**Hand-over after the visit: enclosed laser scriber for solar cells**

The customer makes shingled solar modules. He needs an enclosed machine that takes 156 mm silicon cells (0.2 mm thick, 11 g) from a stack and divides each into five strips of 31.2 mm. Some cell types are cleaved right through by both lasers. Others are only scribed and must then be snapped. One machine must do both.

**Targets**
- 900 cells an hour, with lines within 0.2 mm of their place on the cell.
- One operator serves several machines: at least 10 minutes between visits, and new cells loaded from the front without stopping work.
- Cells go in and strips come out 0.7 to 1.1 m above the floor.
- At most 1.6 m wide and 1.6 m deep over everything that sticks out, 2.0 m high and 800 kg. It has to pass his doors and goods lift.
- No laser light outside during work, though the operator must see inside. No hand may reach moving parts. The laser and machine safety standards apply.

**Given at the site**
- Single-phase 220 V, 4 kW; air at 0.6 MPa; a clean, dry hall. Silicon dust must not get out.
- Two laser sources per machine, of types he already keeps as spares: 1064 and 915 nm, air-cooled, 900 W input each. They are 19-inch 3U cases, 450 mm wide, 740 mm deep and 22.5 kg, with fibre outlets at the back.

**Business**
We expect 40 machines a year, built to order with small changes for each buyer. Parts and labour, without the two lasers, should stay under 45,000 dollars. That leaves no money for tooling that a changed order would scrap.

The maker is an ordinary special-machine builder. It saws, mills, turns, welds, assembles and wires in house. Suppliers nearby do sheet metal, casting, grinding, moulding, coating and circuit boards.

---

**1. What 4 seconds a cell demands**

900 cells an hour is 4.0 s each. Picking, locating, lasering and unloading one after another would not fit, so they must overlap. The cell weighs only 11 g. The loads come from accelerating the handling parts and from hands pushing on guards.

**2. A four-station table carries the cells**

An in-line shuttle would need an empty return stroke or a second lane. I choose a 700 mm table with four vacuum nests at 250 mm radius: load, camera, laser, unload. It fits the 1.6 m footprint and works at every station at once.

- Inertia is about 0.9 kg m². Reaching 360°/s in 0.1 s takes 0.9 × 63 = 57 N m. The 750 W servo with its 18:1 hollow reducer gives 100 N m peak.
- A quarter turn takes 0.35 s. That leaves 3.6 s for four 160 mm sweeps, so the line speed must be at least 0.18 m/s.
- Vacuum reaches the nests through a four-passage rotary union in the hub.

**3. Two swing arms feed and clear it**

A gantry needs two guided axes at each side. An arm of 250 mm swinging 90° needs one bearing. The heavier head weighs about 1.6 kg, so inertia is near 0.11 kg m².

- 450°/s in 0.05 s takes 0.11 × 157 = 17 N m, against 36 N m peak from a 400 W servo and 10:1 reducer with a crossed-roller flange.
- Two 4 mm dowels, 15 mm apart, drive the arm. At 36 N m each carries 2,400 N, or 190 MPa in shear. That is high for plain steel pins, so hardened ones to ISO 8734 must replace them, and is to be tested.

The lasers, extractor and low-voltage supplies can take 2.9 of the 4 kW. The short strokes are therefore pneumatic: twin-rod cylinders of 20 mm stroke lift the heads.

**4. One scanner for both lasers**

Two scanners would double the dearest optics. A dichroic cube joins the beams ahead of one scan head. With the 254 mm lens, 80 mm from centre needs 80 / 254 / 2 = 9.0° of mirror, and the mirrors give 11°. A 163 mm lens would need 14°. Focus is a hand slide of 50 mm. The camera station measures each cell's place first.

**5. Two ways to part the strips**

The unload head holds each strip on its own finger. A cam with fanned slots opens the gaps by 4 mm for cleaved cells. A scribed cell stays whole. Both kinds go onto a belt, and at its knee a hold-down bar and a blade snap the scribed ones strip by strip. A 16 mm cylinder pushes with 120 N on a 28 mm lever. The blade's 2.2 mm bend should exceed what a groove needs, which is to be tested.

**6. Magazines, box and lifts**

Two magazines sit 400 mm apart on one carriage. The outer one waits on the tray for refilling while the inner one feeds. A 20 mm rodless cylinder at 0.35 MPa moves them with only 110 N, since hands reach the tray. No hand may reach moving parts, and a single button would leave one hand free. The shuttle therefore runs only while two buttons are held, 580 mm apart and 450 mm above the magazines. ISO 13855 takes 250 mm off for unshrouded buttons and counts 1.6 m/s, so the shuttle must stand still in 0.2 / 1.6 = 0.125 s. That is to be tested; if it coasts longer, the buttons need shrouds.

Both lifts share their plates, bearings, 4 mm lead screw and a stepper good for about 400 N. The 12 mm rods differ in length, and the pushers in shape. The feed lift carries about 32 N. That load turns the screw back with only 0.02 N m, so there is no brake. The output lift sets the 145 mm stroke: its pusher must sink 1 mm below the deck's face before the box can come out.

**7. A ground steel deck as the common datum**

The deck is 19 mm steel, ground on both faces, with its top at 800 mm. Aluminium would save about 150 kg, but the 800 kg limit does not ask for it and steel costs less. Each pedestal and the table stand on one dowel and one diamond pin, so they return to place after service.

The frame is slot profile, with 60 mm posts. A welded frame would need machining and a new jig for each variant.

**8. Lasers on the roof**

Even stacked in the lower bay, the two cases would cover 450 × 740 mm of a 1,200 × 1,080 mm bay that also holds the extractor, computer, drives and lifts. On a 1,640 mm frame they reach 1,791 mm, and their heat stays outside.

**9. Keeping light in and hands out**

- Panes are 5 mm laser guard acrylic, OD 5 from 900 to 1070 nm. The doors, covers, upper panels and roof are steel sheet.
- The loading opening cannot be closed. A fence on each nest stands under a hood at the laser station with a 2 mm gap, so light has no straight way to the opening.
- A light curtain stands behind the outer magazine, 222 mm before the nearest carried cell. A hand at 2 m/s needs 0.11 s. An arm brakes in 7.85 × 0.11 / 36 = 0.024 s, the table in about 0.06 s. The curtain takes 0.01 s more; the 0.04 s left must cover relay and PLC, whose delays are to be worked out.
- Fixed guards close the ways round and under the curtain. Coded switches watch all five opening windows and the four lower doors, whose locks alone would let hands reach the running lifts. From the front doors to the nearer lift's moving parts is 113 mm, or 0.056 s for a hand at 2 m/s. At 30 mm/s the lift moves only 1.7 mm in that time; that it stands still by then is to be tested.

**Making, at 40 a year**

- Frame, bridge and tray beams: sawn slot profile, drilled and tapped in jigs where needed.
- Doors, covers, panels and guards: laser-cut steel, folded where needed, powder-coated. The louvres are turret-punched. None needs its own press tool.
- Plates, arms, nests and pedestals: milled 6061, anodised, with close fits masked.
- Pillars, rollers and hub: turned aluminium. Arm columns, idler axles and breaker shaft: turned 303 stainless.
- Pads, blade and hold-down bar: acetal, since cells touch them.
- Bought: motors, reducers, cylinders, guides, optics, valves, switchgear, safety parts.

**Cables and hoses**

Cables rise through six deck grommets, four of them with a mast. Arm tubes arch over the pivot, where they only twist. Fibres make a level loop of 100 mm radius behind the lasers, which takes up the focus travel. A 50 mm hose joins hood and extractor.

**Assembly and service**

1. Posts and feet, base rails, floor, then the bay's equipment.
2. Waist rails; the deck, lowered with its pillars and output lift.
3. Feed lift, tray guard, tray, magazines, box, conveyor.
4. Swing units, table, bridge, optics.
5. Lower doors, curtain and loading tunnel; headers, panels, top frame.
6. Windows, roof with lasers; wiring and piping, covers; interlock tests, calibration.

The lower rear cover comes off for the extractor's filter. The supply inlets stay on their own plate.

**Check against the brief**

The model below still lacks the changes this text asks for; those to strip box, breaker extraction, arm dowels and spreader switches hold up its release, as does the buyer's answer on the loading stops.

- 900 cells an hour: to be tested. The motions fit: an arm's swings and strokes take 0.9 s, the snaps and belt run 2.1 s. Magazine exchanges and box changes take time from the 4.0 s, how much is still to be worked out; then laser line speed decides.
- Lines within 0.2 mm: to be tested, once the errors of camera, table and scanner are added up.
- 10 minutes between visits: **missed at the output**. A magazine of 200 cells lasts 13 minutes, but the box is full after 115 cells, or 7.7 minutes. The belt's nose and the deck limit its height. Ten minutes take 150 cells, or 150 × 5 × 0.2 = 150 mm of strips: the box and its lift must sit at least 35 mm deeper, more if a real pile lies loose, and the lift's stroke grow as much. Lifted over the barrier, the top strips would then reach 1.12 m, so its fork must give way to a separate sender and receiver that let the box out between them.
- Loading without a stop: **missed in part**. The outer magazine is refilled while the inner one feeds, but each exchange interrupts the feed for up to 12 s (lift down 5, shuttle 2, lift up 5), and the arms and lasers are off while the shuttle runs. The inner reserve is topped up at a box change, with the machine stopped. A feed without pauses needs a second lift and pick place, and a way in that lets arms and lasers run on, so the buyer is to say whether these stops will do.
- Handling height: met at the input, not shown at the output. Cells go in at about 1.0 m, and the top strips rise to 1.09 m as a full box is lifted over its light barrier. A pile 20 mm higher, being loose, would pass 1.1 m; the separate sender and receiver would avoid that lift.
- Size: met, 1,400 mm over the handles, 1,423 mm from tray to isolator, and under 1,800 mm high with the fibres at the top of the focus travel.
- Mass: 700 kg by estimate; to be weighed.
- 220 V, 4 kW: to be tested. At full load the three servos would add 1.55 kW to the 2.9 kW and pass the limit, but they run for a small part of each cycle.
- Air at 0.6 MPa: met; no cylinder needs more. The heads' lift with 100 N against 16 N.
- Hand access: to be tested on the first machine, with the shuttle's stop after its buttons are let go and the lifts' stop after a lower door is opened.
- Laser light: to be tested on the first machine. First the stray light at panes and opening has to be worked out against class 1 of IEC 60825-1.
- Safety standards: not shown. The risk assessment to ISO 12100 and the safety circuits' performance levels to ISO 13849-1 must be done before release.
- Dust: **missed** at the breaker; elsewhere to be tested on the first machine.
- Cost: not costed; parts and labour have yet to be priced against the 45,000 dollars. The shared scanner, profile frame, steel deck, common lift pieces and tool-free sheet metal serve it.

One weak spot I accept: focus is set by hand. Two I do not. The spreader's end switches are not wired, so it runs on time alone; they must be led to the PLC. And only the laser station has extraction; the breaker sheds silicon too and needs a branch of the hose, with the flow to be worked out.

design.py (build123d, millimetres) builds the pieces and their assembly, and ends with product, the parts list, where each made piece names the folder of its shop programs. Its other words: bodies: what moves as one, the first standing still; joins: how the copies of a body hold; joints: a tree, each at 0 in the pose drawn; stops: copies that meet at the end of a range; loops: pins that close a linkage; couples: gears, screws, belts and cables; followers: pushed along until they touch; cables: drawn only; order: each copy with the way it comes from, and how far; show: about six seconds of the product at work; yearly: how many are made in a year; spec: the ratings, loads, sizes and flows of such a product; drives: what moves each axis; tools: tool points with their payload. Part 1 of 6:

FILE: design.py
"""Enclosed five-strip solar cell laser scriber.

A shuttle brings a magazine over the feed lift. The load arm sets the top cell on a four-station table, which carries it under the
camera and the scanner. The unload arm lays it on a belt, from which the strips slide into a box. A cell that both lasers have cleaved is
parted by the arm's spreader; one that is only scribed stays whole until the breaker snaps strip after strip at the belt's knee.
The outer magazine does the feeding and is refilled on the tray, with the windows shut. The inner one is a reserve that feeds while the outer
waits there; it is topped up through a left window when the box is changed. Nothing runs with a window or lower door open or a hand in the loading opening.
Screws on moving bodies and all set screws are fitted with medium threadlocker.
"""
import math
from collections import defaultdict
from contextlib import contextmanager

from build123d import *


UP, DOWN, LEFT, RIGHT, FRONT, BACK = (0, 0, 1), (0, 0, -1), (-1, 0, 0), (1, 0, 0), (0, -1, 0), (0, 1, 0)
MIDDLE = [(0, 0)]


def grid(dx, dy, x=0, y=0):
    """The corners of a rectangle about (x, y); a side of 0 gives a pair."""
    return [(x + i, y + j) for i in sorted({-dx / 2, dx / 2}) for j in sorted({-dy / 2, dy / 2})]


def toward(radius, angle, centre=(0, 0)):
    return centre[0] + radius * math.cos(math.radians(angle)), centre[1] + radius * math.sin(math.radians(angle))


def ring(d, count, start=0, centre=(0, 0)):
    return [toward(d / 2, start + 360 * k / count, centre) for k in range(count)]


def around(centres, pattern):
    return [(cx + x, cy + y) for cx, cy in centres for x, y in pattern]


# Screws: ISO 261 pitches, ISO 273 clearance holes, ISO 4762 heads and keys
PITCH = {3: 0.5, 4: 0.7, 5: 0.8, 6: 1.0, 8: 1.25, 16: 2.0}
CLEAR = {3: 3.4, 4: 4.5, 5: 5.5, 6: 6.6, 8: 9.0}
HEAD = {3: 5.5, 4: 7.0, 5: 8.5, 6: 10.0, 8: 13.0}
COUNTERBORE = {3: 6.5, 4: 8.0, 5: 10.0, 6: 11.0, 8: 15.0}
BUTTON_HEAD = {4: 7.6, 5: 9.5, 6: 10.5, 8: 14.0}
KEY = {3: 2.5, 4: 3.0, 5: 4.0, 6: 5.0, 8: 6.0}
SMALL_KEY = {3: 2.0, 4: 2.5, 5: 3.0, 6: 4.0, 8: 5.0}

TIGHT, K5 = 0.03, 0.006  # interference of pressed pins and bushes; turning journals are so much over size
SLIP, FLOAT = 0.01, 0.2  # play of a dowel in the piece that it locates, and of a standing bearing ring; end float of that ring
DIAMOND_PINS, DIAMOND_LAND = {5: (4.98, 5, 7), 6: (5.9, 6, 10)}, 1  # by shank: the head over its lands, its height, the shank's length

# Frame, of 30-series profile with 8 mm slots
WIDTH, DEPTH, HEIGHT = 1320, 1200, 1640
POST, SLOT_PITCH = 60, 30
SLOT = SLOT_PITCH / 2
SLOT_MOUTH, SLOT_LIP, SLOT_ROOM, SLOT_DEPTH, CORE_HOLE, KEY_HOLE = 8.2, 2.2, 16.6, 9, 6.8, 6.6
SPAN_X, SPAN_Y = WIDTH - 2 * POST, DEPTH - 2 * POST
FOOT_H, FOOT_PAD, FOOT_PLATE_T = 80, 80, 10
POST_Z = FOOT_H + FOOT_PLATE_T
DECK_Z, DECK_T, DECK_STOCK = 800, 19, 20  # both faces are ground from levelled plate
BASE_Z, WAIST_Z, HEADER_Z, TOP_Z = 230, DECK_Z - DECK_T - POST / 2, 1320, HEIGHT - POST / 2
BEARER_X, ROOF_TIE_Y, HEADER_BEAM_Y = (-290, 290), -215, (-415, 25)
DECK_SUNK, LIFTING_EYES = 2, grid(1150, 500)
FLOOR_T, ROOF_T = 5, 2
FLOOR_Z = BASE_Z + POST / 2 + FLOOR_T
ROOF_Z = HEIGHT + ROOF_T
INNER_SLOT_SCREWS = grid(800, SPAN_Y + SLOT_PITCH) + grid(SPAN_X + SLOT_PITCH, 400)  # deck and floor
ROOF_SCREWS = grid(1170, DEPTH - SLOT_PITCH) + grid(WIDTH - SLOT_PITCH, 300)

# Doors and panels
SHEET, DOOR_DEPTH, DOOR_GAP, SEAM = 1.5, 24, 2, 1
EDGE_BREAK = 0.3  # at 45 degrees, on the open cut edges of deck, roof, doors, window frames, covers, front panels, post tops and carriage
LOWER_DOOR_Z = (BASE_Z + WAIST_Z) / 2
LOWER_DOOR_H = WAIST_Z - BASE_Z - POST - 2 * DOOR_GAP
FRONT_DOOR_W, SIDE_DOOR_W = SPAN_X / 2 - DOOR_GAP - SEAM, SPAN_Y / 2 - DOOR_GAP - SEAM
FRONT_WINDOW_H, SIDE_WINDOW_H = HEADER_Z - DECK_Z - 2 * DOOR_GAP, HEADER_Z - POST / 2 - DECK_Z - 2 * DOOR_GAP
BORDER, PANE_T, PANE_INSET = 33, 5, 24
HINGE, HINGE_T = 50, 5
NUT_PLATE_T, KEEPER_T, KEEPER_SCREW_SPAN = 6, 2, 100
LOWER_HINGE_INSET, WINDOW_HINGE_INSET = 55, 85
HINGE_SCREW_INSET = SLOT - DOOR_GAP
HANDLE_SPAN, HANDLE_REACH, HANDLE_D, HANDLE_R, HANDLE_INSET = 100, 35, 10, 15, 16
LOCK_INSET, LOCK_Z, LOCK_D, LOCK_FLATS = 51, 668, 19, 16  # double-D mounting of a 19 mm cam lock
LOCK_GRIP = DOOR_DEPTH + KEEPER_T + 0.5
PULL, PULL_CUTOUT = (60, 92), (44, 76)
LOUVRE, LOUVRE_PITCH, LOUVRE_ROWS, LOUVRE_Z, LOUVRE_FROM_SEAM = (100, 20, 8), 41, 9, 320, (205, 385)
LOADING_W, LOADING_TOP, SURROUND = 238, 1064, 34
LOADING_FRAME_H = HEADER_Z - DECK_Z
LOADING_SCREW_X = (-250, 200)
UPPER_PANEL_Z, PANEL_BITE, CONTROL_SEAM_X = (HEADER_Z + TOP_Z) / 2, 7, -167
UPPER_PANEL_H = TOP_Z - HEADER_Z - POST + 2 * PANEL_BITE
SCREEN_AT, SCREEN, SCREEN_CUTOUT, SCREEN_SCREWS = (-440, 1465), (280, 202), (250, 176), grid(266, 150)
BUTTON_X, BUTTON_Z, BUTTON_HOLE = (-256, -206), (1529, 1467, 1405), 22.3  # IEC 60947-5-1 mounting holes
SHUTTLE_BUTTON = (BUTTON_X[0] + 580, BUTTON_Z[1])  # the second one, too far from the first for the hand and elbow of one arm
COVER_LAP, COVER_SCREW_U = 10, (-480, -160, 160, 480)  # rear and left covers
LOWER_COVER_Z, UPPER_COVER_Z = (BASE_Z + SLOT, WAIST_Z - SLOT), (WAIST_Z + SLOT, HEADER_Z - SLOT)
INLET_SEAM_U, INLET_SCREW_U, SERVICE_SCREW_U, EXHAUST_AT = -450, (-580, COVER_SCREW_U[0]), (-420, *COVER_SCREW_U[1:]), (-250, 450)  # inlet plate and lower rear cover
MAINS_AT, ISOLATOR_AT, AIR_AT, ISOLATOR_SCREWS = (-540, 340), (-540, 620), (-490, 420), grid(48, 48)  # on the inlet plate
CURTAIN_X, CURTAIN_Y, CURTAIN_SPAN, CURTAIN_H = -390, -540, 300, LOADING_TOP + PANE_INSET - DECK_Z  # the light curtain's beams pass behind the outer magazine
CURTAIN_AT, CURTAIN_SCREWS = grid(CURTAIN_SPAN, 0, CURTAIN_X, CURTAIN_Y), grid(0, 14, 0, 23)

# Laser sources on the roof: EIA-310 fronts, 3 U
RACK_W, RACK_H, CASE_W, CASE_H, CASE_DEPTH, CASE_FOOT = 482.6, 132.5, 450, 137, 740, 12
CASE_AT = [(-319, -565), (343, -565)]
CASE_FEET, CASE_FOOT_HOLE = grid(380, 600, 0, CASE_DEPTH / 2), 5.8  # ISO 273 coarse for M5
CASE_DISPLAY, CASE_DISPLAY_AT = (80, 52), (-119, 93)
ROOF_GROMMETS = [(-150, 285), (230, 285)]
GROMMET_HOLE = 50

# Cells and magazines
CELL, CELL_T, STRIPS = 156, 0.2, 5
STRIP = CELL / STRIPS
WORK_Z = 990
MAGAZINE, MAGAZINE_T, MAGAZINE_Z, MAGAZINE_BORE = 190, 8, 903, 120
PIN_D, PIN_TOP, PIN_SPACING, CELL_PLAY = 14, 1003, 92, 0.5
PIN_SPAN = CELL + 2 * CELL_PLAY + PIN_D
MAGAZINE_PINS = grid(PIN_SPAN, PIN_SPACING) + grid(PIN_SPACING, PIN_SPAN)
PIN_TRAVEL, PIN_SCREW_SUNK = 1.5, 3.5  # each pin can be set outward by the first, for cells to 159
MAGAZINE_DOWELS, LOCATOR_H = grid(0, 170), 5
PAD_T, STACK_T, SEAT_T = 6, 6, 6
SEAT_Z = MAGAZINE_Z - SEAT_T

# Tray and shuttle
FEED_X, PICK_Y, SHUTTLE_STROKE = -368, -240, 400
TRAY_W, TRAY_FRONT_Y, TRAY_FRONT_T, TRAY_FRONT_H, TRAY_Z = 230, -789, 10, 85, 824
CHEEK_L, CHEEK_H, CHEEK_T, INNER_CHEEK_Y = 124, 72, 8, -410
CHEEK_SCREWS = grid(25, SLOT_PITCH, 100, POST / 2)
TRAY_FRONT_SCREW_Z = 38
BEAM_Y, TRAY_FOOT_Y, TRAY_FOOT_SCREWS = (-705, 210), (CURTAIN_Y + 22, 180), grid(90, 0)
TRACK = TRAY_W - 2 * CHEEK_T - SLOT_PITCH
GUIDE_L, GUIDE_SCREWS = 760, [(0, 100 * k) for k in range(-3, 4)]
CARRIAGE_Y = PICK_Y - SHUTTLE_STROKE / 2
CARRIAGE_BLOCKS, BLOCK_SCREWS, BLOCK_SUNK = grid(TRACK, 300), grid(20, 20), 1
TONGUE_AT, SLIDER_SCREWS, SLIDER_H = (-177, 280), grid(0, 24), 46
RODLESS_AT = (FEED_X + TONGUE_AT[0], CARRIAGE_Y + TONGUE_AT[1] + SHUTTLE_STROKE / 2)
SLIDER_L = 100
RODLESS_SCREWS = grid(26, SHUTTLE_STROKE + SLIDER_L + 30)

# Fixed guards round the light curtain, from the middle of its field on the deck
FIXED_GUARD_T, FIXED_GUARD_FOOT, FIXED_GUARD_SCREW_INSET, FIXED_GUARD_GAP = 3, 25, 16, 3
TUNNEL_W, TUNNEL_Y = CURTAIN_SPAN + 35, (DOOR_DEPTH + SEAM - DEPTH / 2 - CURTAIN_Y, 10)
TUNNEL_SCREWS = grid(TUNNEL_W + 2 * FIXED_GUARD_SCREW_INSET, 25, 0, sum(TUNNEL_Y) / 2)
TRAY_GUARD_X = (10 - CURTAIN_SPAN / 2, FEED_X + TRACK / 2 - SLOT - FIXED_GUARD_GAP - CURTAIN_X)
TRAY_GUARD_SCREWS = [(x, -FIXED_GUARD_SCREW_INSET) for x in (-120, -30, 60)]

# Lifts, with heights from the deck's top, but KNIFE_Z from the floor
LIFT_STROKE, LIFT_DROP, LEAD = 145, STACK_T, 4
LIFT_PLATE_T, PUSHER_T, MOTOR_PLATE_T, LIFT_WINDOW = 12, 8, 8, (64, 168)
LIFT_RODS, LIFT_COLUMNS, LIFT_DECK_SCREWS = grid(0, 80), grid(0, 136), grid(44, 190)
BUSHING_SCREWS, LEAD_NUT_SCREWS, SUPPORT_SCREWS, HOME_SENSOR_AT = grid(32, 0), grid(30, 0), ring(42, 4, 45), (16, 30)
ROD_D, BUSHING_D, LEAD_NUT_D, SUPPORT_D, PILLAR_D = 12, 21, 20, 34, 20
YOKE_TOP, LEAD_NUT_L, SPACER_L = -39, 20, 50
SUPPORT_Z = YOKE_TOP - LEAD_NUT_L - LIFT_STROKE - 10
HOME_SENSOR_Z = YOKE_TOP - LIFT_STROKE - LIFT_PLATE_T - 0.8  # it switches 1.2 before the lower stop; its nuts set that
LIFT_MOTOR_Z = SUPPORT_Z - LIFT_PLATE_T - SPACER_L - MOTOR_PLATE_T
ROD_L = WORK_Z - PAD_T - PUSHER_T - DECK_Z - YOKE_TOP
STEPPER_SCREWS, STEPPER_PILOT = grid(47.14, 47.14), 38.1  # NEMA 23
KNIFE_Z, KNIFE_H, EYE_Y, EYE_BACK, JETS_Y = 978, 22, 12, 16, (-24, -19, -14)
KNIFE_POSTS = [(FEED_X + side * 135, PICK_Y + side * EYE_Y) for side in (-1, 1)]  # sender and receiver face each other across the stack's middle

# Swing arms, with heights from the deck's top
ARM_R, ARM_SWING, ARM_Z, ARM_T, HEAD_STROKE = 250, 90, 330, 10, 20
PEDESTAL, PEDESTAL_W, PEDESTAL_T, REDUCER_Z, COLUMN_Z, MOTOR_WINDOW = 110, 94, 12, 170, 190, 70
WALL_SCREWS, PEDESTAL_DECK_SCREWS, PEDESTAL_DOWELS = grid(70, PEDESTAL - PEDESTAL_T), grid(132, 80), grid(132, 0)
REDUCER_PILOT, REDUCER_SCREWS, FLANGE_CIRCLE = 64, ring(79, 4), 31.5
COLUMN_SCREWS, COLUMN_DOWEL = ring(FLANGE_CIRCLE, 4, 45), ring(FLANGE_CIRCLE, 1, 180)  # ISO 9409-1-31.5-4-M5
ARM_DOWEL_CIRCLE, STOP_PIN_Z, STOP_PIN_ANGLE = 15, 15, 190  # the stop pin's angle is from the arm
BUFFER_R, BUFFER_H, BUFFER_LEAD = 45, 30, 21  # the stop pin meets a buffer 1.5 degrees past either end of the swing
SMALL_SERVO, LARGE_SERVO = (60, 110, 70, 50, 14), (80, 130, 90, 70, 19)  # flange, length, bolt circle, pilot, shaft
CYLINDER_L, CYLINDER_END_SCREWS, CYLINDER_PLATE_SCREWS, CYLINDER_SIDE_SCREWS = 76, grid(30, 0), grid(36, 0), grid(30, 0, 0, -20)
CUP_H, LOAD_CUPS, HEAD_PLATE_T, CYLINDER_PORT_Z, DISTRIBUTOR_AT = 14, grid(130, 110), 6, (-14, -44), (-50, 0)

# Spreader, with heights from the underside of its cylinder's plate
SPREAD, SPREADER_W, FINGER_CUPS, FINGER_Z, FINGER_H = 4, 186, grid(0, 124), -30, 18
FINGER_RODS, FINGER_W, END_BLOCK_T, END_BLOCK_SCREW_Y = grid(36, 0, 0, -21), 16, 10, 12
FINGER_ROD_D, FINGER_BUSH_BORE, FINGER_BUSH_D = 5.98, 6.02, 10  # f7 rods; the bushes' bore once they are pressed into H7 seats
CAM_Z, CAM_T, CAM_TAB_Y, SPREAD_CYLINDER_X = -10, 2, 28, 52

# Index table, with heights from the deck's top
TABLE_R, LOAD_ANGLE, DISC_D, DISC_T, NEST, NEST_T = 250, 210, 700, 12, 160, 15
DISC_Z, HUB_Z, HUB_D, HUB_BORE, HUB_SPIGOT = WORK_Z - DECK_Z - NEST_T - DISC_T, 65, 120, 70, 80
HUB_SCREWS, TABLE_DECK_SCREWS, TABLE_MOTOR_AT = ring(98, 6), grid(164, 164), (90, 0)
HUB_DOWELS, TABLE_DOWELS = ring(98, 2, 30), [(-60, -82), (60, 82)]
HUB_DIAMOND = HUB_DOWELS[1:]  # on the reducer, the spigot centres the hub and one diamond pin clocks it
UNION_SCREWS, UNION_PIN, UNION_GAP, UNION_PILOT = grid(0, 40), [(0, 25)], 2, 30
NEST_SCREWS, NEST_DOWELS, NEST_PORT_Z = grid(4 * STRIP, 132), grid(0, 132), 6
NEST_GROOVE, NEST_GROOVES = (4, 2), [(k * STRIP - CELL / 2, 0) for k in range(1, STRIPS)]
FENCE, FENCE_TOP, FENCE_TAB, FENCE_SCREW_INSET = 102, WORK_Z + 15, 70, 10  # its outer faces from the nest's middle; a carried cell passes 5 above it
FENCE_SCREWS = grid(0, 2 * FENCE_TAB, FENCE - FENCE_SCREW_INSET) + [(-FENCE_TAB, FENCE - FENCE_SCREW_INSET)]
NEST_PLACES = [Rot(0, 0, 90 * k) * Pos(*toward(TABLE_R, LOAD_ANGLE)) for k in range(4)]

# Plan of the stations
LOAD_PIVOT = (FEED_X + ARM_R, PICK_Y)
TABLE_AT = toward(-TABLE_R, LOAD_ANGLE, toward(ARM_R, 90, LOAD_PIVOT))
CAMERA_AT, LASER_AT, UNLOAD_AT = (toward(TABLE_R, LOAD_ANGLE - 90 * k, TABLE_AT) for k in (1, 2, 3))
PICK_ANGLE, UNLOAD_ANGLE = 180, 225
UNLOAD_PIVOT = toward(-ARM_R, UNLOAD_ANGLE - ARM_SWING, UNLOAD_AT)
DROP_AT = toward(ARM_R, UNLOAD_ANGLE, UNLOAD_PIVOT)

# Conveyor and breaker: (along, height) from the axis of the knee roller
BELT_W, BELT_T, IDLER_D, IDLER_BORE, DRIVE_D, CONVEYOR_GAP, SIDE_T = 160, 1, 30, 14, 50, 168, 10
KNEE_AT = (DROP_AT[0] + 114, DROP_AT[1], WORK_Z - BELT_T - IDLER_D / 2)  # a spread cell reaches 86 from the drop place; the hold-down bar begins at 93
TAIL, KNEE, NOSE, SNUB, DRIVE_ROLLER, BELT_MOTOR = (-205, 0), (0, 0), (98, -28), (-35, -45), (-98, -46), (-254, -46)
TAKE_UP, JACK_L = (-7, 9), 25  # travel of the snub roller and length of its jack screws
CROWN, CROWN_L = 0.6, 45  # the drive roller tapers by so much toward each end
SIDE_TOP, EDGE_EYE_AT, EDGE_EYE_H, EYE_BAR_T = 36, (-4, 40), 26, 3  # the sensor that finds each cell's leading edge
SIDE_BOTTOM, SIDE_SCREW_X, CONVEYOR_BASE_T = -89, (-210, -140, 50), 10
CONVEYOR_LEGS = [(x, y) for x in (-298, -55, 70) for y in (-104, 104)]
IDLER_SEAT, DRIVE_SEAT = 15.985, 26 + SLIP  # N7 for the turning outer ring of a 688, H7 for the standing one of a 6000
GUARD_AT, GUARD, GUARD_SCREWS = ((BELT_MOTOR[0] + DRIVE_ROLLER[0]) / 2, BELT_MOTOR[1]), (212, 56, 17), grid(120, 72)
PULLEY_D, PULLEY_W = 45, 11  # HTD 3M, 48 teeth
MOTOR_TAKE_UP = 0.5  # the motor slides so far either way on its screws, and is clamped with 15 N in each strand of the toothed belt
BREAKER_AXIS, BREAKER_D, BREAKER_LEVER, BREAKER_STROKE, LEVER_OUT, BUSH_SEAT = (9, 26), 9.98, 28, 5, 18, 12
BLADE_LIP, BLADE_DROP, BLADE_SCREW_Y, HOLD_DOWN_AT = (17, 22), 12, (-55, 0, 55), (-16, 21.6)
BRACKET_SCREWS, BRACKET_TOP, BRACKET_T = grid(0, 25, BREAKER_AXIS[0] + BREAKER_LEVER, -25), 76, 3

# Strip box, from the middle of its pocket
POCKET, BOX_WINDOW, BOX_PUSHER = (34, BELT_W), (48, 152), (22, 102)
BOX_AT = (KNEE_AT[0] + NOSE[0] + IDLER_D / 2 + BELT_T / 2 + POCKET[0] / 2, DROP_AT[1])
PILE_Z, BOX_WALL_TOP = KNEE_AT[2] + NOSE[1] + 4, KNEE_AT[2] + NOSE[1] - 13  # the lift keeps the pile's top at the first; the wall ends under the belt's nose
BOX_PINS = grid(0, POCKET[1] + PIN_D) + grid(0, PIN_SPACING, (POCKET[0] + PIN_D) / 2)
BOX_DOWELS, BOX_WALL_SCREWS, BARRIER_POSTS, BARRIER_T = grid(0, 160, 31), grid(136, 0, 0, MAGAZINE_T / 2), grid(0, 80, 65), 10
BOX_LIFT_Z = DECK_Z - DECK_T - LIFT_PLATE_T  # this lift hangs under the deck, so that its pusher sinks below the box
BOX_ROD_L = PILE_Z - PAD_T - PUSHER_T - BOX_LIFT_Z - YOKE_TOP

# Bridge, optics and hood
BRIDGE_X, BRIDGE_Y, BRIDGE_Z, BRIDGE_FOOT_T, BRIDGE_FOOT_SCREWS = (-215, 510), 460, 1370, 12, grid(86, 50)
BRIDGE_FACE = BRIDGE_Y - POST / 2
BEAM_Z, MIRROR_GAP, FOCAL_LENGTH, FOCUS_TRAVEL, FOCUS_LEAD, OPTICS_T = 1360, 14, 254, 50, 2, 10
FOCUS_X, SLIDE_H = LASER_AT[0] - 25, 40
MOUNT_SCREWS, SLIDE_SCREWS, SADDLE_SCREWS = grid(104, SLOT_PITCH, 0, BRIDGE_Z - BEAM_Z), grid(60, 140), grid(40, 50)
SCANNER_SCREWS, COMBINER_SCREWS, SCANNER_PLATE_SCREWS = grid(70, 70), [(-19, -19), (19, 19)], grid(0, 70, -30)
LIGHT_DROP = 80  # the cone from the lens to the cell's corners is 40 across in the light's bore of 60
LIGHT_SCREWS, CAMERA_SCREWS, SHELF_SCREWS = grid(96, 0), grid(36, 36), grid(80, 0, 0, BRIDGE_Y - SLOT - CAMERA_AT[1])
HOOD_H, HOOD_BACK_T, HOOD_GAP = 130, 5, 2  # the hood's front and left walls stand over the nest's fence, with this gap
HOOD_W, HOOD_DEPTH, HOOD_Z = 2 * FENCE, BRIDGE_FACE - HOOD_BACK_T - LASER_AT[1] + FENCE, FENCE_TOP + HOOD_GAP + HOOD_H / 2
HOOD_LAP, HOOD_LAP_SCREWS = 22, grid(90, 0, 0, HOOD_DEPTH - 14)
HOOD_SCREWS, HOOD_COLUMN_SCREWS, ELBOW_SCREWS, ELBOW_X, ELBOW_REACH = grid(HOOD_W + 24, 90), grid(0, 80, BRIDGE_X[1] - SLOT - LASER_AT[0]), grid(66, 0), 40, 45
HOSE_AT = (LASER_AT[0] + ELBOW_X, BRIDGE_FACE + ELBOW_REACH)

# Deck and lower bay
DECK_GROMMETS = {"rear left": (-560, 500), "rear right": (560, 385), "shuttle": (-560, -380), "load": (LOAD_PIVOT[0], -345), "unload": (520, -258), "belt": (400, -460)}
MAST_H, MAST_OFFSET, CABLE_GUIDE_T, MAST_ANGLES = 400, 42, 6, {"rear left": 0, "rear right": 200, "load": 215, "unload": 270}
DECK_PILLARS = {"Knife post": KNIFE_POSTS, "Barrier post": around([BOX_AT], BARRIER_POSTS), "Conveyor leg": around([KNEE_AT[:2]], CONVEYOR_LEGS),
                "Cable mast": [toward(MAST_OFFSET, angle, DECK_GROMMETS[name]) for name, angle in MAST_ANGLES.items()]}
DECK_PIN_PAIRS = [around([LOAD_PIVOT], PEDESTAL_DOWELS), around([UNLOAD_PIVOT], PEDESTAL_DOWELS), around([TABLE_AT], TABLE_DOWELS)]  # a dowel locates each unit, a diamond pin clocks it
DECK_DOWELS, DECK_DIAMONDS = [dowel for dowel, _ in DECK_PIN_PAIRS] + around([TABLE_AT], UNION_PIN), [diamond for _, diamond in DECK_PIN_PAIRS]
PANEL_AT, PANEL_W, PANEL_T = (440, 165), 700, 5
PANEL_H = DECK_Z - DECK_T - FLOOR_Z
PANEL_SCREWS = [(u, -28) for u in (-300, -100, 70)]
PANEL_SCREW_PLAN = around([PANEL_AT], [(w, u) for u, w in PANEL_SCREWS])
DRIVER_V, DUCT_V, DIN_V, PLUG_W = 400, 270, 150, 30
SERVO_DRIVE, SERVO_DRIVE_U = (50, 150, 140), (-310, -230, -150)
STEPPER_DRIVER, STEPPER_DRIVER_U = (34, 104, 76), (-90, -30, 30)
FILTER, FILTER_U = (50, 90, 50), 310
DUCT_L, DUCT_SCREW_U = 680, (-320, 0, 330)
DIN_UNITS = {"PLC": (-240, 140, 90, 80), "Safety relay": (-140, 45, 100, 110), "Scanner supply": (-70, 60, 110, 110), "Control supply": (10, 63, 125, 114),
             "Stepper supply": (90, 63, 125, 114), "Contactor pair": (180, 90, 78, 86), "Breaker": (250, 36, 82, 70), "Terminal block": (300, 60, 60, 48)}  # place, width, height, depth
EARTH_AT, FLOOR_EARTH, DECK_EARTH, FRAME_EARTH, ROOF_EARTH = (60, 345), (458, -200), (520, 250), (SPAN_X / 2 + SLOT, 270), (480, 385)
STRAP_RISE, STRAP_INSET, STRAP_FROM_HINGE, COVER_STRAP_U, INLET_STRAP_U = 85, 90, 60, 100, -580
COVER_EARTH, PANEL_STUD_Z = (-COVER_STRAP_U, DEPTH / 2 - STRAP_INSET), 1560
PANEL_STUD_U = {"front": (-290, 0), "right": (0,), "rear": (0,), "left": (0,)}
BOARD, BOARD_AT, BOARD_SCREWS, BOARD_LIFT = (170, 80), (170, 380), grid(160, 70), 10
PC_AT, PC_SCREWS = (-200, 380), grid(280, 160)
EXTRACTOR_AT, EXTRACTOR_SCREWS, EXTRACTOR_H = (250, 390), grid(200, 280), 330
VALVES_AT, VALVE_SCREWS, VALVE_COUNT, VALVE_PITCH = (-150, -120), grid(200, 0), 8, 20
EJECTORS_AT, EJECTOR_SCREWS, EJECTOR_COUNT = (-150, 40), grid(160, 0), 6
REGULATOR_AT, REGULATOR_SCREWS = (-400, -470), grid(0, 70)
FLOOR_TAPS = (around([PC_AT], PC_SCREWS) + around([EXTRACTOR_AT], EXTRACTOR_SCREWS) + around([VALVES_AT], VALVE_SCREWS) + around([EJECTORS_AT], EJECTOR_SCREWS)
              + around([REGULATOR_AT], REGULATOR_SCREWS) + PANEL_SCREW_PLAN)
MAGNET_Z, MAGNET_H, RISER_T = 12, 16, 18
SWITCH_U, SWITCH_FACE = 45, -DOOR_DEPTH - 1.5  # the window shuts on its stop, clear of the switch
SWITCH_SCREWS, WINDOW_STOP_SCREWS = grid(30, 0, 0, SWITCH_FACE - 7), grid(24, 0, 0, -DOOR_DEPTH - 7.5)


# ---------------------------------------------------------------- Features

def at_x(pattern, x):
    return [(x, y, z) for y, z in pattern]


def at_y(pattern, y):
    return [(x, y, z) for x, z in pattern]


def at_z(pattern, z):
    return [(x, y, z) for x, y in pattern]


def moved(points, way, distance):
    return [tuple(Vector(p) + Vector(way) * distance) for p in points]


def facing(points, way):
    return [Plane(origin=p, z_dir=way).location for p in points]


def block(x, y, z, mode=Mode.ADD):
    """A box; each size is a length about 0, or (from, to)."""
    spans = [sorted(s) if isinstance(s, tuple) else (-s / 2, s / 2) for s in (x, y, z)]
    with Locations(tuple(low for low, _ in spans)):
        Box(*(high - low for low, high in spans), align=Align.MIN, mode=mode)


def slab(w, h, z, radius=0, centres=MIDDLE, mode=Mode.ADD):
    """Rectangles with round corners, from z[0] to z[1]."""
    with BuildSketch(Plane.XY.offset(z[0])) as outline:
        with Locations(*centres):
            RectangleRounded(w, h, radius) if radius else Rectangle(w, h)
    extrude(outline.sketch, z[1] - z[0], mode=mode)


def hexagon(flats, z, mode=Mode.ADD):
    with BuildSketch(Plane.XY.offset(z[0])) as outline:
        RegularPolygon(flats / 2, 6, major_radius=False)
    extrude(outline.sketch, z[1] - z[0], mode=mode)


def turned(*profile, mode=Mode.ADD):
    """A body of revolution about Z, from (diameter, z) corners."""
    with BuildSketch(Plane.XZ) as half:
        Polygon(*[(d / 2, z) for d, z in profile], align=None)
    revolve(half.sketch, Axis.Z, mode=mode)


def boss(points, way, d, length, mode=Mode.ADD):
    with Locations(*facing(points, way)):
        Cylinder(d / 2, length, align=(Align.CENTER, Align.CENTER, Align.MIN), mode=mode)


def drill(points, way, d, depth):
    boss(points, way, d, depth, Mode.SUBTRACT)


def sink(points, way, d, d_below, depth):
    with Locations(*facing(points, way)):
        Cone(d / 2, d_below / 2, depth, align=(Align.CENTER, Align.CENTER, Align.MIN), mode=Mode.SUBTRACT)


def seat_bore(points, way, d, depth):
    """A bore with a lead-in of 0.5 x 45 degrees."""
    drill(points, way, d, depth)
    sink(points, way, d + 1, d - 1, 1)


def tap(points, way, m, depth):
    """A blind thread; the tap drill goes three pitches deeper."""
    core, drilled = round(m - PITCH[m], 1), depth + 3 * PITCH[m]
    drill(points, way, m, depth)
    drill(points, way, core, drilled)
    sink(moved(points, way, drilled), way, core, 0, core / 2 * math.tan(math.radians(20)))


def dowel_hole(points, way, d, depth):
    """Blind and reamed for a pressed dowel."""
    drill(points, way, d - TIGHT, depth)
    sink(moved(points, way, depth), way, d - TIGHT, 0, d / 2 * math.tan(math.radians(20)))


def counterbore(points, way, m, depth):
    drill(points, way, CLEAR[m], depth)
    drill(points, way, COUNTERBORE[m], m + 0.5)


def countersink(points, way, m, depth, below=0):
    """For an ISO 10642 head that lies so far below the face."""
    drill(points, way, CLEAR[m], depth)
    sink(points, way, 2.24 * m + 2 * below, m, 0.62 * m + below)


def folded(corners, t, plane, span):
    """A strip of sheet along its middle line, bent at an inside radius of one thickness, from span[0] to span[1] off the plane."""
    with BuildSketch(plane.offset(span[0])) as strip:
        with BuildLine():
            FilletPolyline(*corners, radius=1.5 * t)
        trace(line_width=t)
    extrude(strip.sketch, span[1] - span[0], dir=plane.z_dir)


def folded_tray(w, h):
    """A door leaf: its face on z = 0, four flanges behind it, open relieved corners."""
    relief = 2 * SHEET + 1
    for plane, across, along in ((Plane.XZ, w, h), (Plane.YZ, h, w)):
        edge = (across - SHEET) / 2
        folded([(-edge, -DOOR_DEPTH), (-edge, -SHEET / 2), (edge, -SHEET / 2), (edge, -DOOR_DEPTH)], SHEET, plane, (relief - along / 2, along / 2 - relief))


# ---------------------------------------------------------------- Standard parts

def shank(m, length, top=0):
    turned((0, top), (m, top), (m, 0.1 * m - length), (0.8 * m, -length), (0, -length))


def make_cap_screw(m, length):
    with BuildPart() as screw:
        turned((0, 0), (HEAD[m], 0), (HEAD[m], 0.9 * m), (0.9 * HEAD[m], m), (0, m))
        shank(m, length)
        hexagon(KEY[m], (0.45 * m, m), Mode.SUBTRACT)
    return screw.part


def make_button_screw(m, length):
    d, h = BUTTON_HEAD[m], 0.55 * m
    with BuildPart() as screw:
        turned((0, 0), (d, 0), (d, 0.15 * h), (0.9 * d, 0.4 * h), (0.45 * d, h), (0, h))
        shank(m, length)
        hexagon(SMALL_KEY[m], (0.35 * h, h), Mode.SUBTRACT)
    return screw.part


def make_flat_screw(m, length):
    with BuildPart() as screw:
        turned((0, 0), (2.24 * m, 0), (m, -0.62 * m), (0, -0.62 * m))
        shank(m, length, -0.62 * m)
        hexagon(SMALL_KEY[m], (-0.44 * m, 0), Mode.SUBTRACT)
    return screw.part


def make_set_screw(m, length):
    with BuildPart() as screw:
        shank(m, length)
        hexagon(m / 2, (-2, 0), Mode.SUBTRACT)
    return screw.part


def make_nut(m, flats, height):
    with BuildPart() as nut:
        hexagon(flats, (0, height))
        drill(at_z(MIDDLE, 0), UP, m, height)
    return nut.part


def make_dowel(d, length):
    with BuildPart() as dowel:
        boss(at_z(MIDDLE, 0), UP, d, length)
        chamfer(dowel.edges().filter_by(GeomType.CIRCLE), 0.1 * d)
    return dowel.part


def make_diamond_pin(d):
    """z = 0 is the face that it stands out of. Its lands bear along Y; along X its hole may lie off by 0.07 (size 5) or 0.25 (size 6) either way."""
    head, height, length = DIAMOND_PINS[d]
    flank = [(DIAMOND_LAND / 2, -head / 2), (0.4 * d, 0), (DIAMOND_LAND / 2, head / 2)]
    with BuildPart() as pin:
        turned((0, 0), (head, 0), (head, height - 1.5), (head - 1.6, height), (0, height))
        with BuildSketch():
            Polygon(*flank, *[(-x, -y) for x, y in flank], align=None)
        extrude(amount=height, mode=Mode.INTERSECT)
        shank(d, length)
    return pin.part


def make_sleeve(bore, outside, width):
    with BuildPart() as sleeve:
        turned((bore, 0), (outside, 0), (outside, width), (bore, width))
    return sleeve.part


def make_slot_nut(m, places=(0,)):
    """Lies along X under the slot's lips; z = 0 is the profile's face."""
    with BuildPart() as nut:
        with BuildSketch(Plane.YZ):
            Polygon((-8, -SLOT_LIP), (-8, -4.5), (-5.5, -7), (5.5, -7), (8, -4.5), (8, -SLOT_LIP), (4, -SLOT_LIP), (4, -0.5), (-4, -0.5), (-4, -SLOT_LIP), align=None)
        extrude(amount=max(places) + 8, both=True)
        drill([(x, 0, 0) for x in places], DOWN, m, SLOT_DEPTH)
    return nut.part


def make_grommet(wall):
    bore, rim = GROMMET_HOLE - 6, GROMMET_HOLE + 8
    with BuildPart() as grommet:
        turned((bore, 3), (rim, 3), (rim, 0), (GROMMET_HOLE, 0), (GROMMET_HOLE, -wall), (GROMMET_HOLE + 1.6, -wall), (GROMMET_HOLE - 2, -wall - 4), (bore, -wall - 4))
    return grommet.part


# ---------------------------------------------------------------- Frame

def cores(w, h):
    return grid(w - SLOT_PITCH, h - SLOT_PITCH)


def slot_section(w, h):
    mouth, room = SLOT_MOUTH / 2, SLOT_ROOM / 2
    flank = [(mouth, 0), (mouth, -SLOT_LIP), (room, -SLOT_LIP), (room, room - mouth - SLOT_DEPTH), (mouth, -SLOT_DEPTH)]
    with BuildSketch() as outline:
        RectangleRounded(w, h, 2)
        for turn, along, across in ((0, w, h), (90, h, w), (180, w, h), (270, h, w)):
            with Locations(*[Rot(0, 0, turn) * Pos(u, across / 2) for u, _ in grid(along - SLOT_PITCH, 0)]):
                Polygon(*[(-u, v) for u, v in flank], *flank[::-1], align=None, mode=Mode.SUBTRACT)
            if along == POST and turn < 180:
                Rectangle(9, across - 4.4, rotation=turn, mode=Mode.SUBTRACT)
                Rectangle(17, across - 21, rotation=turn, mode=Mode.SUBTRACT)
        with Locations(*cores(w, h)):
            Circle(CORE_HOLE / 2, mode=Mode.SUBTRACT)
    return outline.sketch


def slot_rail(length, w=POST, h=POST, key_holes=()):
    """A rail along X with tapped cores. The key holes, at (x, z), reach the screws of the beams that butt on it."""
    with BuildPart() as rail:
        extrude(Plane.YZ.offset(-length / 2) * slot_section(w, h), length)
        drill(at_x(cores(w, h), -length / 2), RIGHT, 8, 24)
        drill(at_x(cores(w, h), length / 2), LEFT, 8, 24)
        if key_holes:
            drill(at_y(key_holes, -w / 2), BACK, KEY_HOLE, w)
    return rail.part


def make_post():
    """Its outer faces are +X and -Y."""
    levels = around([(0, z - POST_Z) for z in (BASE_Z, WAIST_Z, HEADER_Z)], cores(POST, POST))
    with BuildPart() as post:
        extrude(slot_section(POST, POST), HEIGHT - POST_Z)
        drill(at_z(cores(POST, POST), 0), UP, 8, 24)
        drill(at_x(levels + grid(0, SLOT_PITCH, -SLOT, TOP_Z - POST_Z), POST / 2), LEFT, KEY_HOLE, POST)
        drill(at_y(levels + grid(0, SLOT_PITCH, SLOT, TOP_Z - POST_Z), -POST / 2), BACK, KEY_HOLE, POST)
    return post.part


def make_base_rail():
    return slot_rail(SPAN_X, key_holes=[(x, SLOT) for x in BEARER_X])


def make_side_base_rail():
    return slot_rail(SPAN_Y, key_holes=cores(POST, POST))


def make_floor_bearer():
    return slot_rail((SPAN_Y - POST) / 2, SLOT_PITCH, SLOT_PITCH)


def make_waist_rail():
    return slot_rail(SPAN_X, key_holes=cores(SLOT_PITCH, POST))


def make_side_waist_rail():
    return slot_rail(SPAN_Y)


def make_deck_beam():
    return slot_rail(SPAN_Y, w=SLOT_PITCH)


def make_header_rail():
    return slot_rail(SPAN_X)


def make_front_header():
    return slot_rail(SPAN_X, h=SLOT_PITCH)


def make_side_header():
    return slot_rail(SPAN_Y, key_holes=around([(y, 0) for y in HEADER_BEAM_Y], cores(POST, POST)))


def make_top_rail():
    return slot_rail(SPAN_X, w=SLOT_PITCH, key_holes=grid(SLOT_PITCH, 0, 0, SLOT))


def make_side_top_rail():
    return slot_rail(SPAN_Y, w=SLOT_PITCH, key_holes=grid(SLOT_PITCH, 0, ROOF_TIE_Y, SLOT))


def make_roof_beam():
    return slot_rail(DEPTH - POST, h=SLOT_PITCH, key_holes=grid(SLOT_PITCH, 0, ROOF_TIE_Y))


def make_roof_tie():
    return slot_rail(SPAN_X / 2, h=SLOT_PITCH)


def make_foot_plate():
    with BuildPart() as plate:
        slab(POST, POST, (0, FOOT_PLATE_T), 2)
        drill(at_z(MIDDLE, 0), UP, 16, FOOT_PLATE_T)
        countersink(at_z(cores(POST, POST), 0), UP, 8, FOOT_PLATE_T)
    return plate.part


def make_levelling_foot():
    with BuildPart() as foot:
        turned((0, 0), (FOOT_PAD - 2, 0), (FOOT_PAD, 1), (FOOT_PAD, 7), (60, 17), (30, 26), (16, 26), (16, 128), (13, 130), (0, 130))
        hexagon(22, (26, 36))
    return foot.part


def make_floor():
    with BuildPart() as floor:
        slab(WIDTH - POST, DEPTH - POST, (0, FLOOR_T))
        slab(POST + 2, POST + 2, (0, FLOOR_T), 2, grid(WIDTH - POST, DEPTH - POST), Mode.SUBTRACT)
        drill(at_z(INNER_SLOT_SCREWS, 0), UP, CLEAR[6], FLOOR_T)
        drill(at_z(FLOOR_TAPS + floor_earth_places(), 0), UP, 5, FLOOR_T)
        drill(at_z([catch.point(p)[:2] for catch in lower_switch_places().values() for p in at_y(SWITCH_SCREWS, 0)], 0), UP, 4, FLOOR_T)
    return floor.part


def make_roof():
    with BuildPart() as roof:
        slab(WIDTH - 8, DEPTH - 8, (0, ROOF_T), 3)
        drill(at_z(ROOF_SCREWS, 0), UP, CLEAR[5], ROOF_T)
        drill(at_z(around(CASE_AT, CASE_FEET), 0), UP, CASE_FOOT_HOLE, ROOF_T)
        drill(at_z(ROOF_GROMMETS, 0), UP, GROMMET_HOLE, ROOF_T)
    return roof.part


# ---------------------------------------------------------------- Doors and panels: seen from outside, x to the right, y up, z toward the viewer

def hinge_holes(w, h, inset, hand):
    """hand is 1 for hinges on the right, -1 on the left."""
    return around(grid(0, h - 2 * inset, hand * (w / 2 - HINGE_SCREW_INSET)), grid(0, SLOT_PITCH))


def louvre_hood(drop):
    """The room under a louvre's skin, or with drop 0 the skin's outside; it opens downward."""
    length, w, h = LOUVRE
    with BuildPart() as hood:
        with BuildSketch(Plane.YZ):
            Polygon((-w / 2, -SHEET - drop), (w / 2, -SHEET - drop), (w / 2, -drop), (-w / 2, h - drop), align=None)
        extrude(amount=length / 2, both=True)
        with BuildSketch(Plane.XZ):
            Polygon((-length / 2, -SHEET - drop), (length / 2, -SHEET - drop), (length / 2, -drop), (length / 2 - h, h - drop), (h - length / 2, h - drop), (-length / 2, -drop), align=None)
        extrude(amount=w / 2, both=True, mode=Mode.INTERSECT)
    return hood.part


def louvre_places(hand):
    return [(hand * (u - SEAM - SIDE_DOOR_W / 2), LOUVRE_Z - LOWER_DOOR_Z + row * LOUVRE_PITCH) for u in LOUVRE_FROM_SEAM for row in range(LOUVRE_ROWS)]


def lower_door(w, hand, louvred=False):
    lock_x = -hand * (w / 2 - LOCK_INSET)
    with BuildPart() as door:
        folded_tray(w, LOWER_DOOR_H)
        slab(*PULL_CUTOUT, (-SHEET, 0), centres=[(lock_x, 0)], mode=Mode.SUBTRACT)
        with BuildSketch():
            with Locations((lock_x, LOCK_Z - LOWER_DOOR_Z)):
                Circle(LOCK_D / 2 + 0.25)
                Rectangle(LOCK_FLATS + 0.5, 2 * LOCK_D, mode=Mode.INTERSECT)
        extrude(amount=-SHEET, mode=Mode.SUBTRACT)
        drill(at_z(hinge_holes(w, LOWER_DOOR_H, LOWER_HINGE_INSET, hand), 0), DOWN, CLEAR[5], SHEET)
        if louvred:
            skin, room = louvre_hood(0), louvre_hood(SHEET)
            with Locations(*louvre_places(hand)):
                add(skin)
                add(room, mode=Mode.SUBTRACT)
    return door.part


def make_left_front_door():
    return lower_door(FRONT_DOOR_W, -1)


def make_right_front_door():
    return lower_door(FRONT_DOOR_W, 1)


def make_left_louvre_door():
    return lower_door(SIDE_DOOR_W, -1, louvred=True)


def make_right_louvre_door():
    return lower_door(SIDE_DOOR_W, 1, louvred=True)


def window_frame(w, h):
    """Hinged on the right; turned upside down it is hinged on the left."""
    with BuildPart() as frame:
        folded_tray(w, h)
        slab(w - 2 * BORDER, h - 2 * BORDER, (-SHEET, 0), 1, mode=Mode.SUBTRACT)
        drill(at_z(hinge_holes(w, h, WINDOW_HINGE_INSET, 1) + grid(0, HANDLE_SPAN, HANDLE_INSET - w / 2), 0), DOWN, CLEAR[5], SHEET)
    return frame.part


def window_pane(w, h):
    with BuildPart() as pane:
        slab(w - 2 * PANE_INSET, h - 2 * PANE_INSET, (0, PANE_T), 3)
    return pane.part


def make_front_window_frame():
    return window_frame(FRONT_DOOR_W, FRONT_WINDOW_H)


def make_side_window_frame():
    return window_frame(SIDE_DOOR_W, SIDE_WINDOW_H)


def make_front_pane():
    return window_pane(FRONT_DOOR_W, FRONT_WINDOW_H)


def make_side_pane():
    return window_pane(SIDE_DOOR_W, SIDE_WINDOW_H)


def loading_opening(margin):
    """The opening's spans on its window, widened by a margin."""
    x = FEED_X + SEAM + FRONT_DOOR_W / 2
    return (x - LOADING_W / 2 - margin, x + LOADING_W / 2 + margin), (-LOADING_FRAME_H / 2, LOADING_TOP - DECK_Z - LOADING_FRAME_H / 2 + margin)


def make_loading_frame():
    across, (bottom, top) = loading_opening(SURROUND)
    with BuildPart() as frame:
        folded_tray(FRONT_DOOR_W, LOADING_FRAME_H)
        slab(FRONT_DOOR_W - 2 * BORDER, FRONT_WINDOW_H - 2 * BORDER, (-SHEET, 0), 1, mode=Mode.SUBTRACT)
        block(across, (bottom + BORDER, top), (-SHEET, 0))
        block(*loading_opening(0), (-DOOR_DEPTH, 0), Mode.SUBTRACT)
        drill([(x, bottom, -SLOT) for x in LOADING_SCREW_X], BACK, CLEAR[5], LOADING_FRAME_H)
    return frame.part


def make_loading_pane():
    with BuildPart() as pane:
        add(make_front_pane())
        block(*loading_opening(PANE_INSET), (0, PANE_T), Mode.SUBTRACT)
    return pane.part


def make_bow_handle():
    half = HANDLE_SPAN / 2
    with BuildPart() as handle:
        with BuildLine(Plane.YZ) as bow:
            FilletPolyline((-half, 0), (-half, HANDLE_REACH), (half, HANDLE_REACH), (half, 0), radius=HANDLE_R)
        with BuildSketch():
            with Locations((0, -half)):
                Circle(HANDLE_D / 2)
        sweep(path=bow.line)
        drill(at_z(grid(0, HANDLE_SPAN), 0), UP, 5, 12)
    return handle.part


def hinge_leaf(side):
    block((side * 0.5, side * HINGE / 2), HINGE, (0, HINGE_T))
    drill([(0, -HINGE / 2, HINGE_T)], BACK, 2 * HINGE_T + 0.4, HINGE)
    countersink(at_z(grid(0, SLOT_PITCH, side * SLOT), HINGE_T), DOWN, 5, HINGE_T)


def knuckle(side, start, length):
    boss([(0, start, HINGE_T)], BACK, 2 * HINGE_T - 0.2, length)
    block((0, side * (HINGE_T + 1)), (start, start + length), (0.1, HINGE_T))


def make_hinge_post_leaf():
    with BuildPart() as leaf:
        hinge_leaf(1)
        fillet(leaf.edges().filter_by(Axis.Z).group_by(Axis.X)[-1], 4)
        knuckle(1, -HINGE / 2, HINGE / 4)
        knuckle(1, HINGE / 4, HINGE / 4)
        boss([(0, -HINGE / 2, HINGE_T)], BACK, 5, HINGE)
    return leaf.part


def make_hinge_door_leaf():
    with BuildPart() as leaf:
        hinge_leaf(-1)
        fillet(leaf.edges().filter_by(Axis.Z).group_by(Axis.X)[0], 4)
        knuckle(-1, 0.05 - HINGE / 4, HINGE / 2 - 0.1)
        drill([(0, -HINGE / 2, HINGE_T)], BACK, 5.1, HINGE)
    return leaf.part


def make_nut_plate():
    with BuildPart() as plate:  # behind each hinge and window magnet
        slab(14, 46, (0, NUT_PLATE_T), 2)
        drill(at_z(grid(0, SLOT_PITCH), 0), UP, 5, NUT_PLATE_T)
    return plate.part


def make_magnet_riser():
    """It brings a lower door's magnet to its switch, whose screws end in the base rail's inner slot."""
    with BuildPart() as riser:
        slab(14, 46, (0, RISER_T), 2)
        tap(at_z(grid(0, SLOT_PITCH), RISER_T), DOWN, 5, 10)
    return riser.part


def make_pull_bezel():
    w, h = PULL_CUTOUT
    with BuildPart() as bezel:
        slab(*PULL, (0, 2.5), 3)
        slab(w - 0.4, h - 0.4, (-10, 0), 2)
        with BuildSketch(Plane.XZ):
            Polygon((-w / 2 - 0.5, -SHEET), (0.2 - w / 2, -7), (w / 2 - 0.2, -7), (w / 2 + 0.5, -SHEET), align=None)
        extrude(amount=10, both=True)
        slab(w - 3, h - 3, (-10, 0), 1, mode=Mode.SUBTRACT)
        slab(24, 60, (0, 2.5), 2, mode=Mode.SUBTRACT)
    return bezel.part


def make_pull_cup():
    with BuildPart() as cup:
        slab(36, PULL_CUTOUT[1] - 3, (-16, 0), 3)
        slab(33, PULL_CUTOUT[1] - 6, (-14.5, 0), 2, mode=Mode.SUBTRACT)
    return cup.part


def make_lock_body():
    with BuildPart() as body:
        turned((14.1, 5), (22, 5), (26, 2), (26, 0), (LOCK_D, 0), (LOCK_D, -DOOR_DEPTH - 2), (11.1, -DOOR_DEPTH - 2), (11.1, 0), (14.1, 0))
        slab(2, LOCK_D, (-DOOR_DEPTH - 2, 0), 0, grid(LOCK_FLATS + 2, 0), Mode.SUBTRACT)
    return body.part


def make_lock_plug():
    with BuildPart() as plug:
        turned((0, 5), (14, 5), (14, 0), (11, 0), (11, -LOCK_GRIP), (0, -LOCK_GRIP))
        block(7, 7, (-LOCK_GRIP - 1.9, -DOOR_DEPTH))
        block(1.6, 8, (-3, 5), Mode.SUBTRACT)
        drill(at_z(MIDDLE, -LOCK_GRIP - 1.9), UP, 5, 12)
    return plug.part


def make_lock_cam():
    with BuildPart() as cam:
        slab(18, 54, (-LOCK_GRIP - 2, -LOCK_GRIP), 6, [(0, 18)])
        block(7, 7, (-LOCK_GRIP - 2, 0), Mode.SUBTRACT)
    return cam.part


def make_lock_keeper():
    skin = KEEPER_T / 2
    with BuildPart() as keeper:  # hangs under the waist rail, stops both doors and takes their cams
        folded([(-skin, 4 - POST), (-skin, -DOOR_DEPTH - skin), (-22, -DOOR_DEPTH - skin)], KEEPER_T, Plane.YZ, (-80, 80))
        with BuildSketch(Plane.XZ):
            with Locations(*grid(KEEPER_SCREW_SPAN, 0, 0, SLOT - POST)):
                SlotCenterToCenter(3, CLEAR[5], rotation=90)
        extrude(amount=KEEPER_T, mode=Mode.SUBTRACT)
    return keeper.part


def make_door_switch():
    with BuildPart() as switch:
        block(44, (0, 15), (SWITCH_FACE - 14, SWITCH_FACE))
        drill(at_y(SWITCH_SCREWS, 0), BACK, CLEAR[4], 15)
    return switch.part


def make_window_stop():
    with BuildPart() as bar:  # on the deck, behind the seam of two windows
        block(40, (0, 15), (-DOOR_DEPTH - 15, -DOOR_DEPTH))
        drill(at_y(WINDOW_STOP_SCREWS, 0), BACK, CLEAR[4], 15)
    return bar.part

def make_light_curtain():
    with BuildPart() as bar:
        slab(13, 15, (0, CURTAIN_H), 2)
        slab(13, 36, (0, 3), 2, [(0, 20)])
        drill(at_z(CURTAIN_SCREWS, 0), UP, CLEAR[4], 3)
    return bar.part


def make_loading_tunnel():
    """It closes the way from the loading window round the light curtain's sides and top."""
    half, skin = TUNNEL_W / 2, FIXED_GUARD_T / 2
    side = [(half, CURTAIN_H + SEAM + skin), (half, skin), (half + FIXED_GUARD_FOOT, skin)]
    with BuildPart() as tunnel:
        folded([(-x, z) for x, z in side[::-1]] + side, FIXED_GUARD_T, Plane.XZ, (-TUNNEL_Y[1], -TUNNEL_Y[0]))
        drill(at_z(TUNNEL_SCREWS, 0), UP, CLEAR[5], FIXED_GUARD_T)
    return tunnel.part


def make_tray_guard():
    """It closes the room under the carriage, which the tray's beams hide from the light curtain."""
    skin, height = FIXED_GUARD_T / 2, SEAT_Z - FIXED_GUARD_GAP - DECK_Z
    with BuildPart() as guard:
        folded([(-FIXED_GUARD_FOOT, skin), (0, skin), (0, height)], FIXED_GUARD_T, Plane.YZ, TRAY_GUARD_X)
        with BuildSketch(Plane.XZ):
            with Locations((FEED_X - TRACK / 2 - CURTAIN_X, TRAY_Z - FIXED_GUARD_GAP - DECK_Z)):
                RectangleRounded(SLOT_PITCH + 2 * FIXED_GUARD_GAP, height, 2, align=(Align.CENTER, Align.MIN))
        extrude(amount=skin, both=True, mode=Mode.SUBTRACT)
        fillet(guard.edges().filter_by(Axis.Y).group_by(Axis.Z)[-1], 2)
        drill(at_z(TRAY_GUARD_SCREWS, 0), UP, CLEAR[5], FIXED_GUARD_T)
    return guard.part


def make_door_magnet():
    with BuildPart() as magnet:  # stands 2 before its switch
        slab(14, 46, (0, MAGNET_H), 2)
        counterbore(at_z(grid(0, SLOT_PITCH), MAGNET_H), DOWN, 5, MAGNET_H)
    return magnet.part


def upper_panel(left, right):
    block((left, right), UPPER_PANEL_H, (0, SHEET))


def make_control_panel():
    """Its origin is the middle of the screen."""
    x, z = SCREEN_AT
    with BuildPart() as panel:
        upper_panel(-SPAN_X / 2 - SLOT_DEPTH + 1 - x, CONTROL_SEAM_X - x)
        slab(*SCREEN_CUTOUT, (0, SHEET), 2, mode=Mode.SUBTRACT)
        drill(at_z(SCREEN_SCREWS, 0), UP, CLEAR[4], SHEET)
        drill([(u - x, v - z, 0) for u in BUTTON_X for v in BUTTON_Z], UP, BUTTON_HOLE, SHEET)
    return panel.part


def make_front_panel():
    with BuildPart() as panel:
        upper_panel(0.2, SPAN_X / 2 + SLOT_DEPTH - 1 - CONTROL_SEAM_X)
        drill([(SHUTTLE_BUTTON[0] - CONTROL_SEAM_X, SHUTTLE_BUTTON[1] - UPPER_PANEL_Z, 0)], UP, BUTTON_HOLE, SHEET)
    return panel.part


def whole_panel(span):
    with BuildPart() as panel:
        upper_panel(-span / 2 - SLOT_DEPTH + 1, span / 2 + SLOT_DEPTH - 1)
    return panel.part


def make_side_panel():
    return whole_panel(SPAN_Y)


def make_rear_panel():
    return whole_panel(SPAN_X)


def panel_strip(span):
    half = SLOT_MOUTH / 2
    flank = [(0, half), (-SLOT_LIP, half), (-SLOT_LIP, half + 0.6), (-SLOT_DEPTH, half - 0.5)]
    with BuildPart() as strip:  # grips a panel's edge in the slot
        with BuildSketch(Plane.YZ):
            Polygon(*flank, *[(y, -z) for y, z in flank[::-1]], align=None)
        extrude(amount=span / 2, both=True)
        block(span, (-PANEL_BITE, 0), SHEET - 0.2, Mode.SUBTRACT)
    return strip.part


def make_long_panel_strip():
    return panel_strip(SPAN_X)


def make_short_panel_strip():
    return panel_strip(SPAN_Y)


def cover_screws(levels, columns):
    return [(u, z - levels[0]) for u in columns for z in levels]


def cover(left, right, levels, columns=COVER_SCREW_U):
    """A flat sheet that laps onto the rails, and onto the posts where it ends at one."""
    rise = levels[1] - levels[0]
    slab(right - left, rise + 2 * COVER_LAP, (0, SHEET), 3, [((left + right) / 2, rise / 2)])
    drill(at_z(cover_screws(levels, columns), 0), UP, CLEAR[5], SHEET)


def make_left_cover():
    with BuildPart() as sheet:
        cover(-SPAN_Y / 2 - COVER_LAP, SPAN_Y / 2 + COVER_LAP, LOWER_COVER_Z)
    return sheet.part


def make_upper_rear_cover():
    with BuildPart() as sheet:
        cover(-SPAN_X / 2 - COVER_LAP, SPAN_X / 2 + COVER_LAP, UPPER_COVER_Z)
    return sheet.part


def make_lower_rear_cover():
    """It comes off for the extractor's filter."""
    u, z = EXHAUST_AT
    with BuildPart() as sheet:
        cover(INLET_SEAM_U + SEAM, SPAN_X / 2 + COVER_LAP, LOWER_COVER_Z, SERVICE_SCREW_U)
        slab(180, 8, (0, SHEET), 3, [(u, z - LOWER_COVER_Z[0] + 16 * k) for k in range(-5, 6)], Mode.SUBTRACT)
    return sheet.part


def make_inlet_plate():
    """It carries the supplies and stays on the frame."""
    mains, isolator, air = [(u, z - LOWER_COVER_Z[0]) for u, z in (MAINS_AT, ISOLATOR_AT, AIR_AT)]
    with BuildPart() as sheet:
        cover(-SPAN_X / 2 - COVER_LAP, INLET_SEAM_U, LOWER_COVER_Z, INLET_SCREW_U)
        drill(at_z([mains, air], 0), UP, 20.5, SHEET)
        drill(at_z([isolator], 0), UP, BUTTON_HOLE, SHEET)
        drill(at_z(around([isolator], ISOLATOR_SCREWS), 0), UP, CLEAR[4], SHEET)
    return sheet.part


# ---------------------------------------------------------------- Controls and roof cases

def make_screen_case():
    with BuildPart() as case:
        slab(*SCREEN, (0, 8), 4)
        slab(SCREEN[0] - 11, SCREEN[1] - 11, (6, 8), mode=Mode.SUBTRACT)
        slab(SCREEN_CUTOUT[0] - 2, SCREEN_CUTOUT[1] - 2, (-40, 0), 4)
        drill(at_z(SCREEN_SCREWS, 0), UP, 4, 6)
    return case.part


def make_screen_gasket():
    with BuildPart() as gasket:
        slab(SCREEN[0] - 11, SCREEN[1] - 11, (6, 7))
        slab(SCREEN[0] - 30, SCREEN[1] - 30, (6, 7), mode=Mode.SUBTRACT)
    return gasket.part


def make_screen_glass():
    with BuildPart() as glass:
        slab(SCREEN[0] - 14, SCREEN[1] - 14, (7, 8))
    return glass.part


def make_button_body():
    with BuildPart() as body:
        turned((0, 6), (24, 6), (24, 10), (27, 10), (29, 8), (29, 0), (22, 0), (22, -14), (20, -14), (20, -45), (0, -45))
    return body.part


def make_button_cap():
    with BuildPart() as cap:
        boss(at_z(MIDDLE, 6), UP, 24, 10)
        fillet(cap.edges().sort_by(Axis.Z)[-1], 2)
    return cap.part


def make_key_switch():
    with BuildPart() as switch:
        add(make_button_body())
        turned((0, 6), (24, 6), (24, 9), (20, 9), (20, 13), (18, 14), (0, 14))
        block(1.6, 8, (6, 14), Mode.SUBTRACT)
    return switch.part
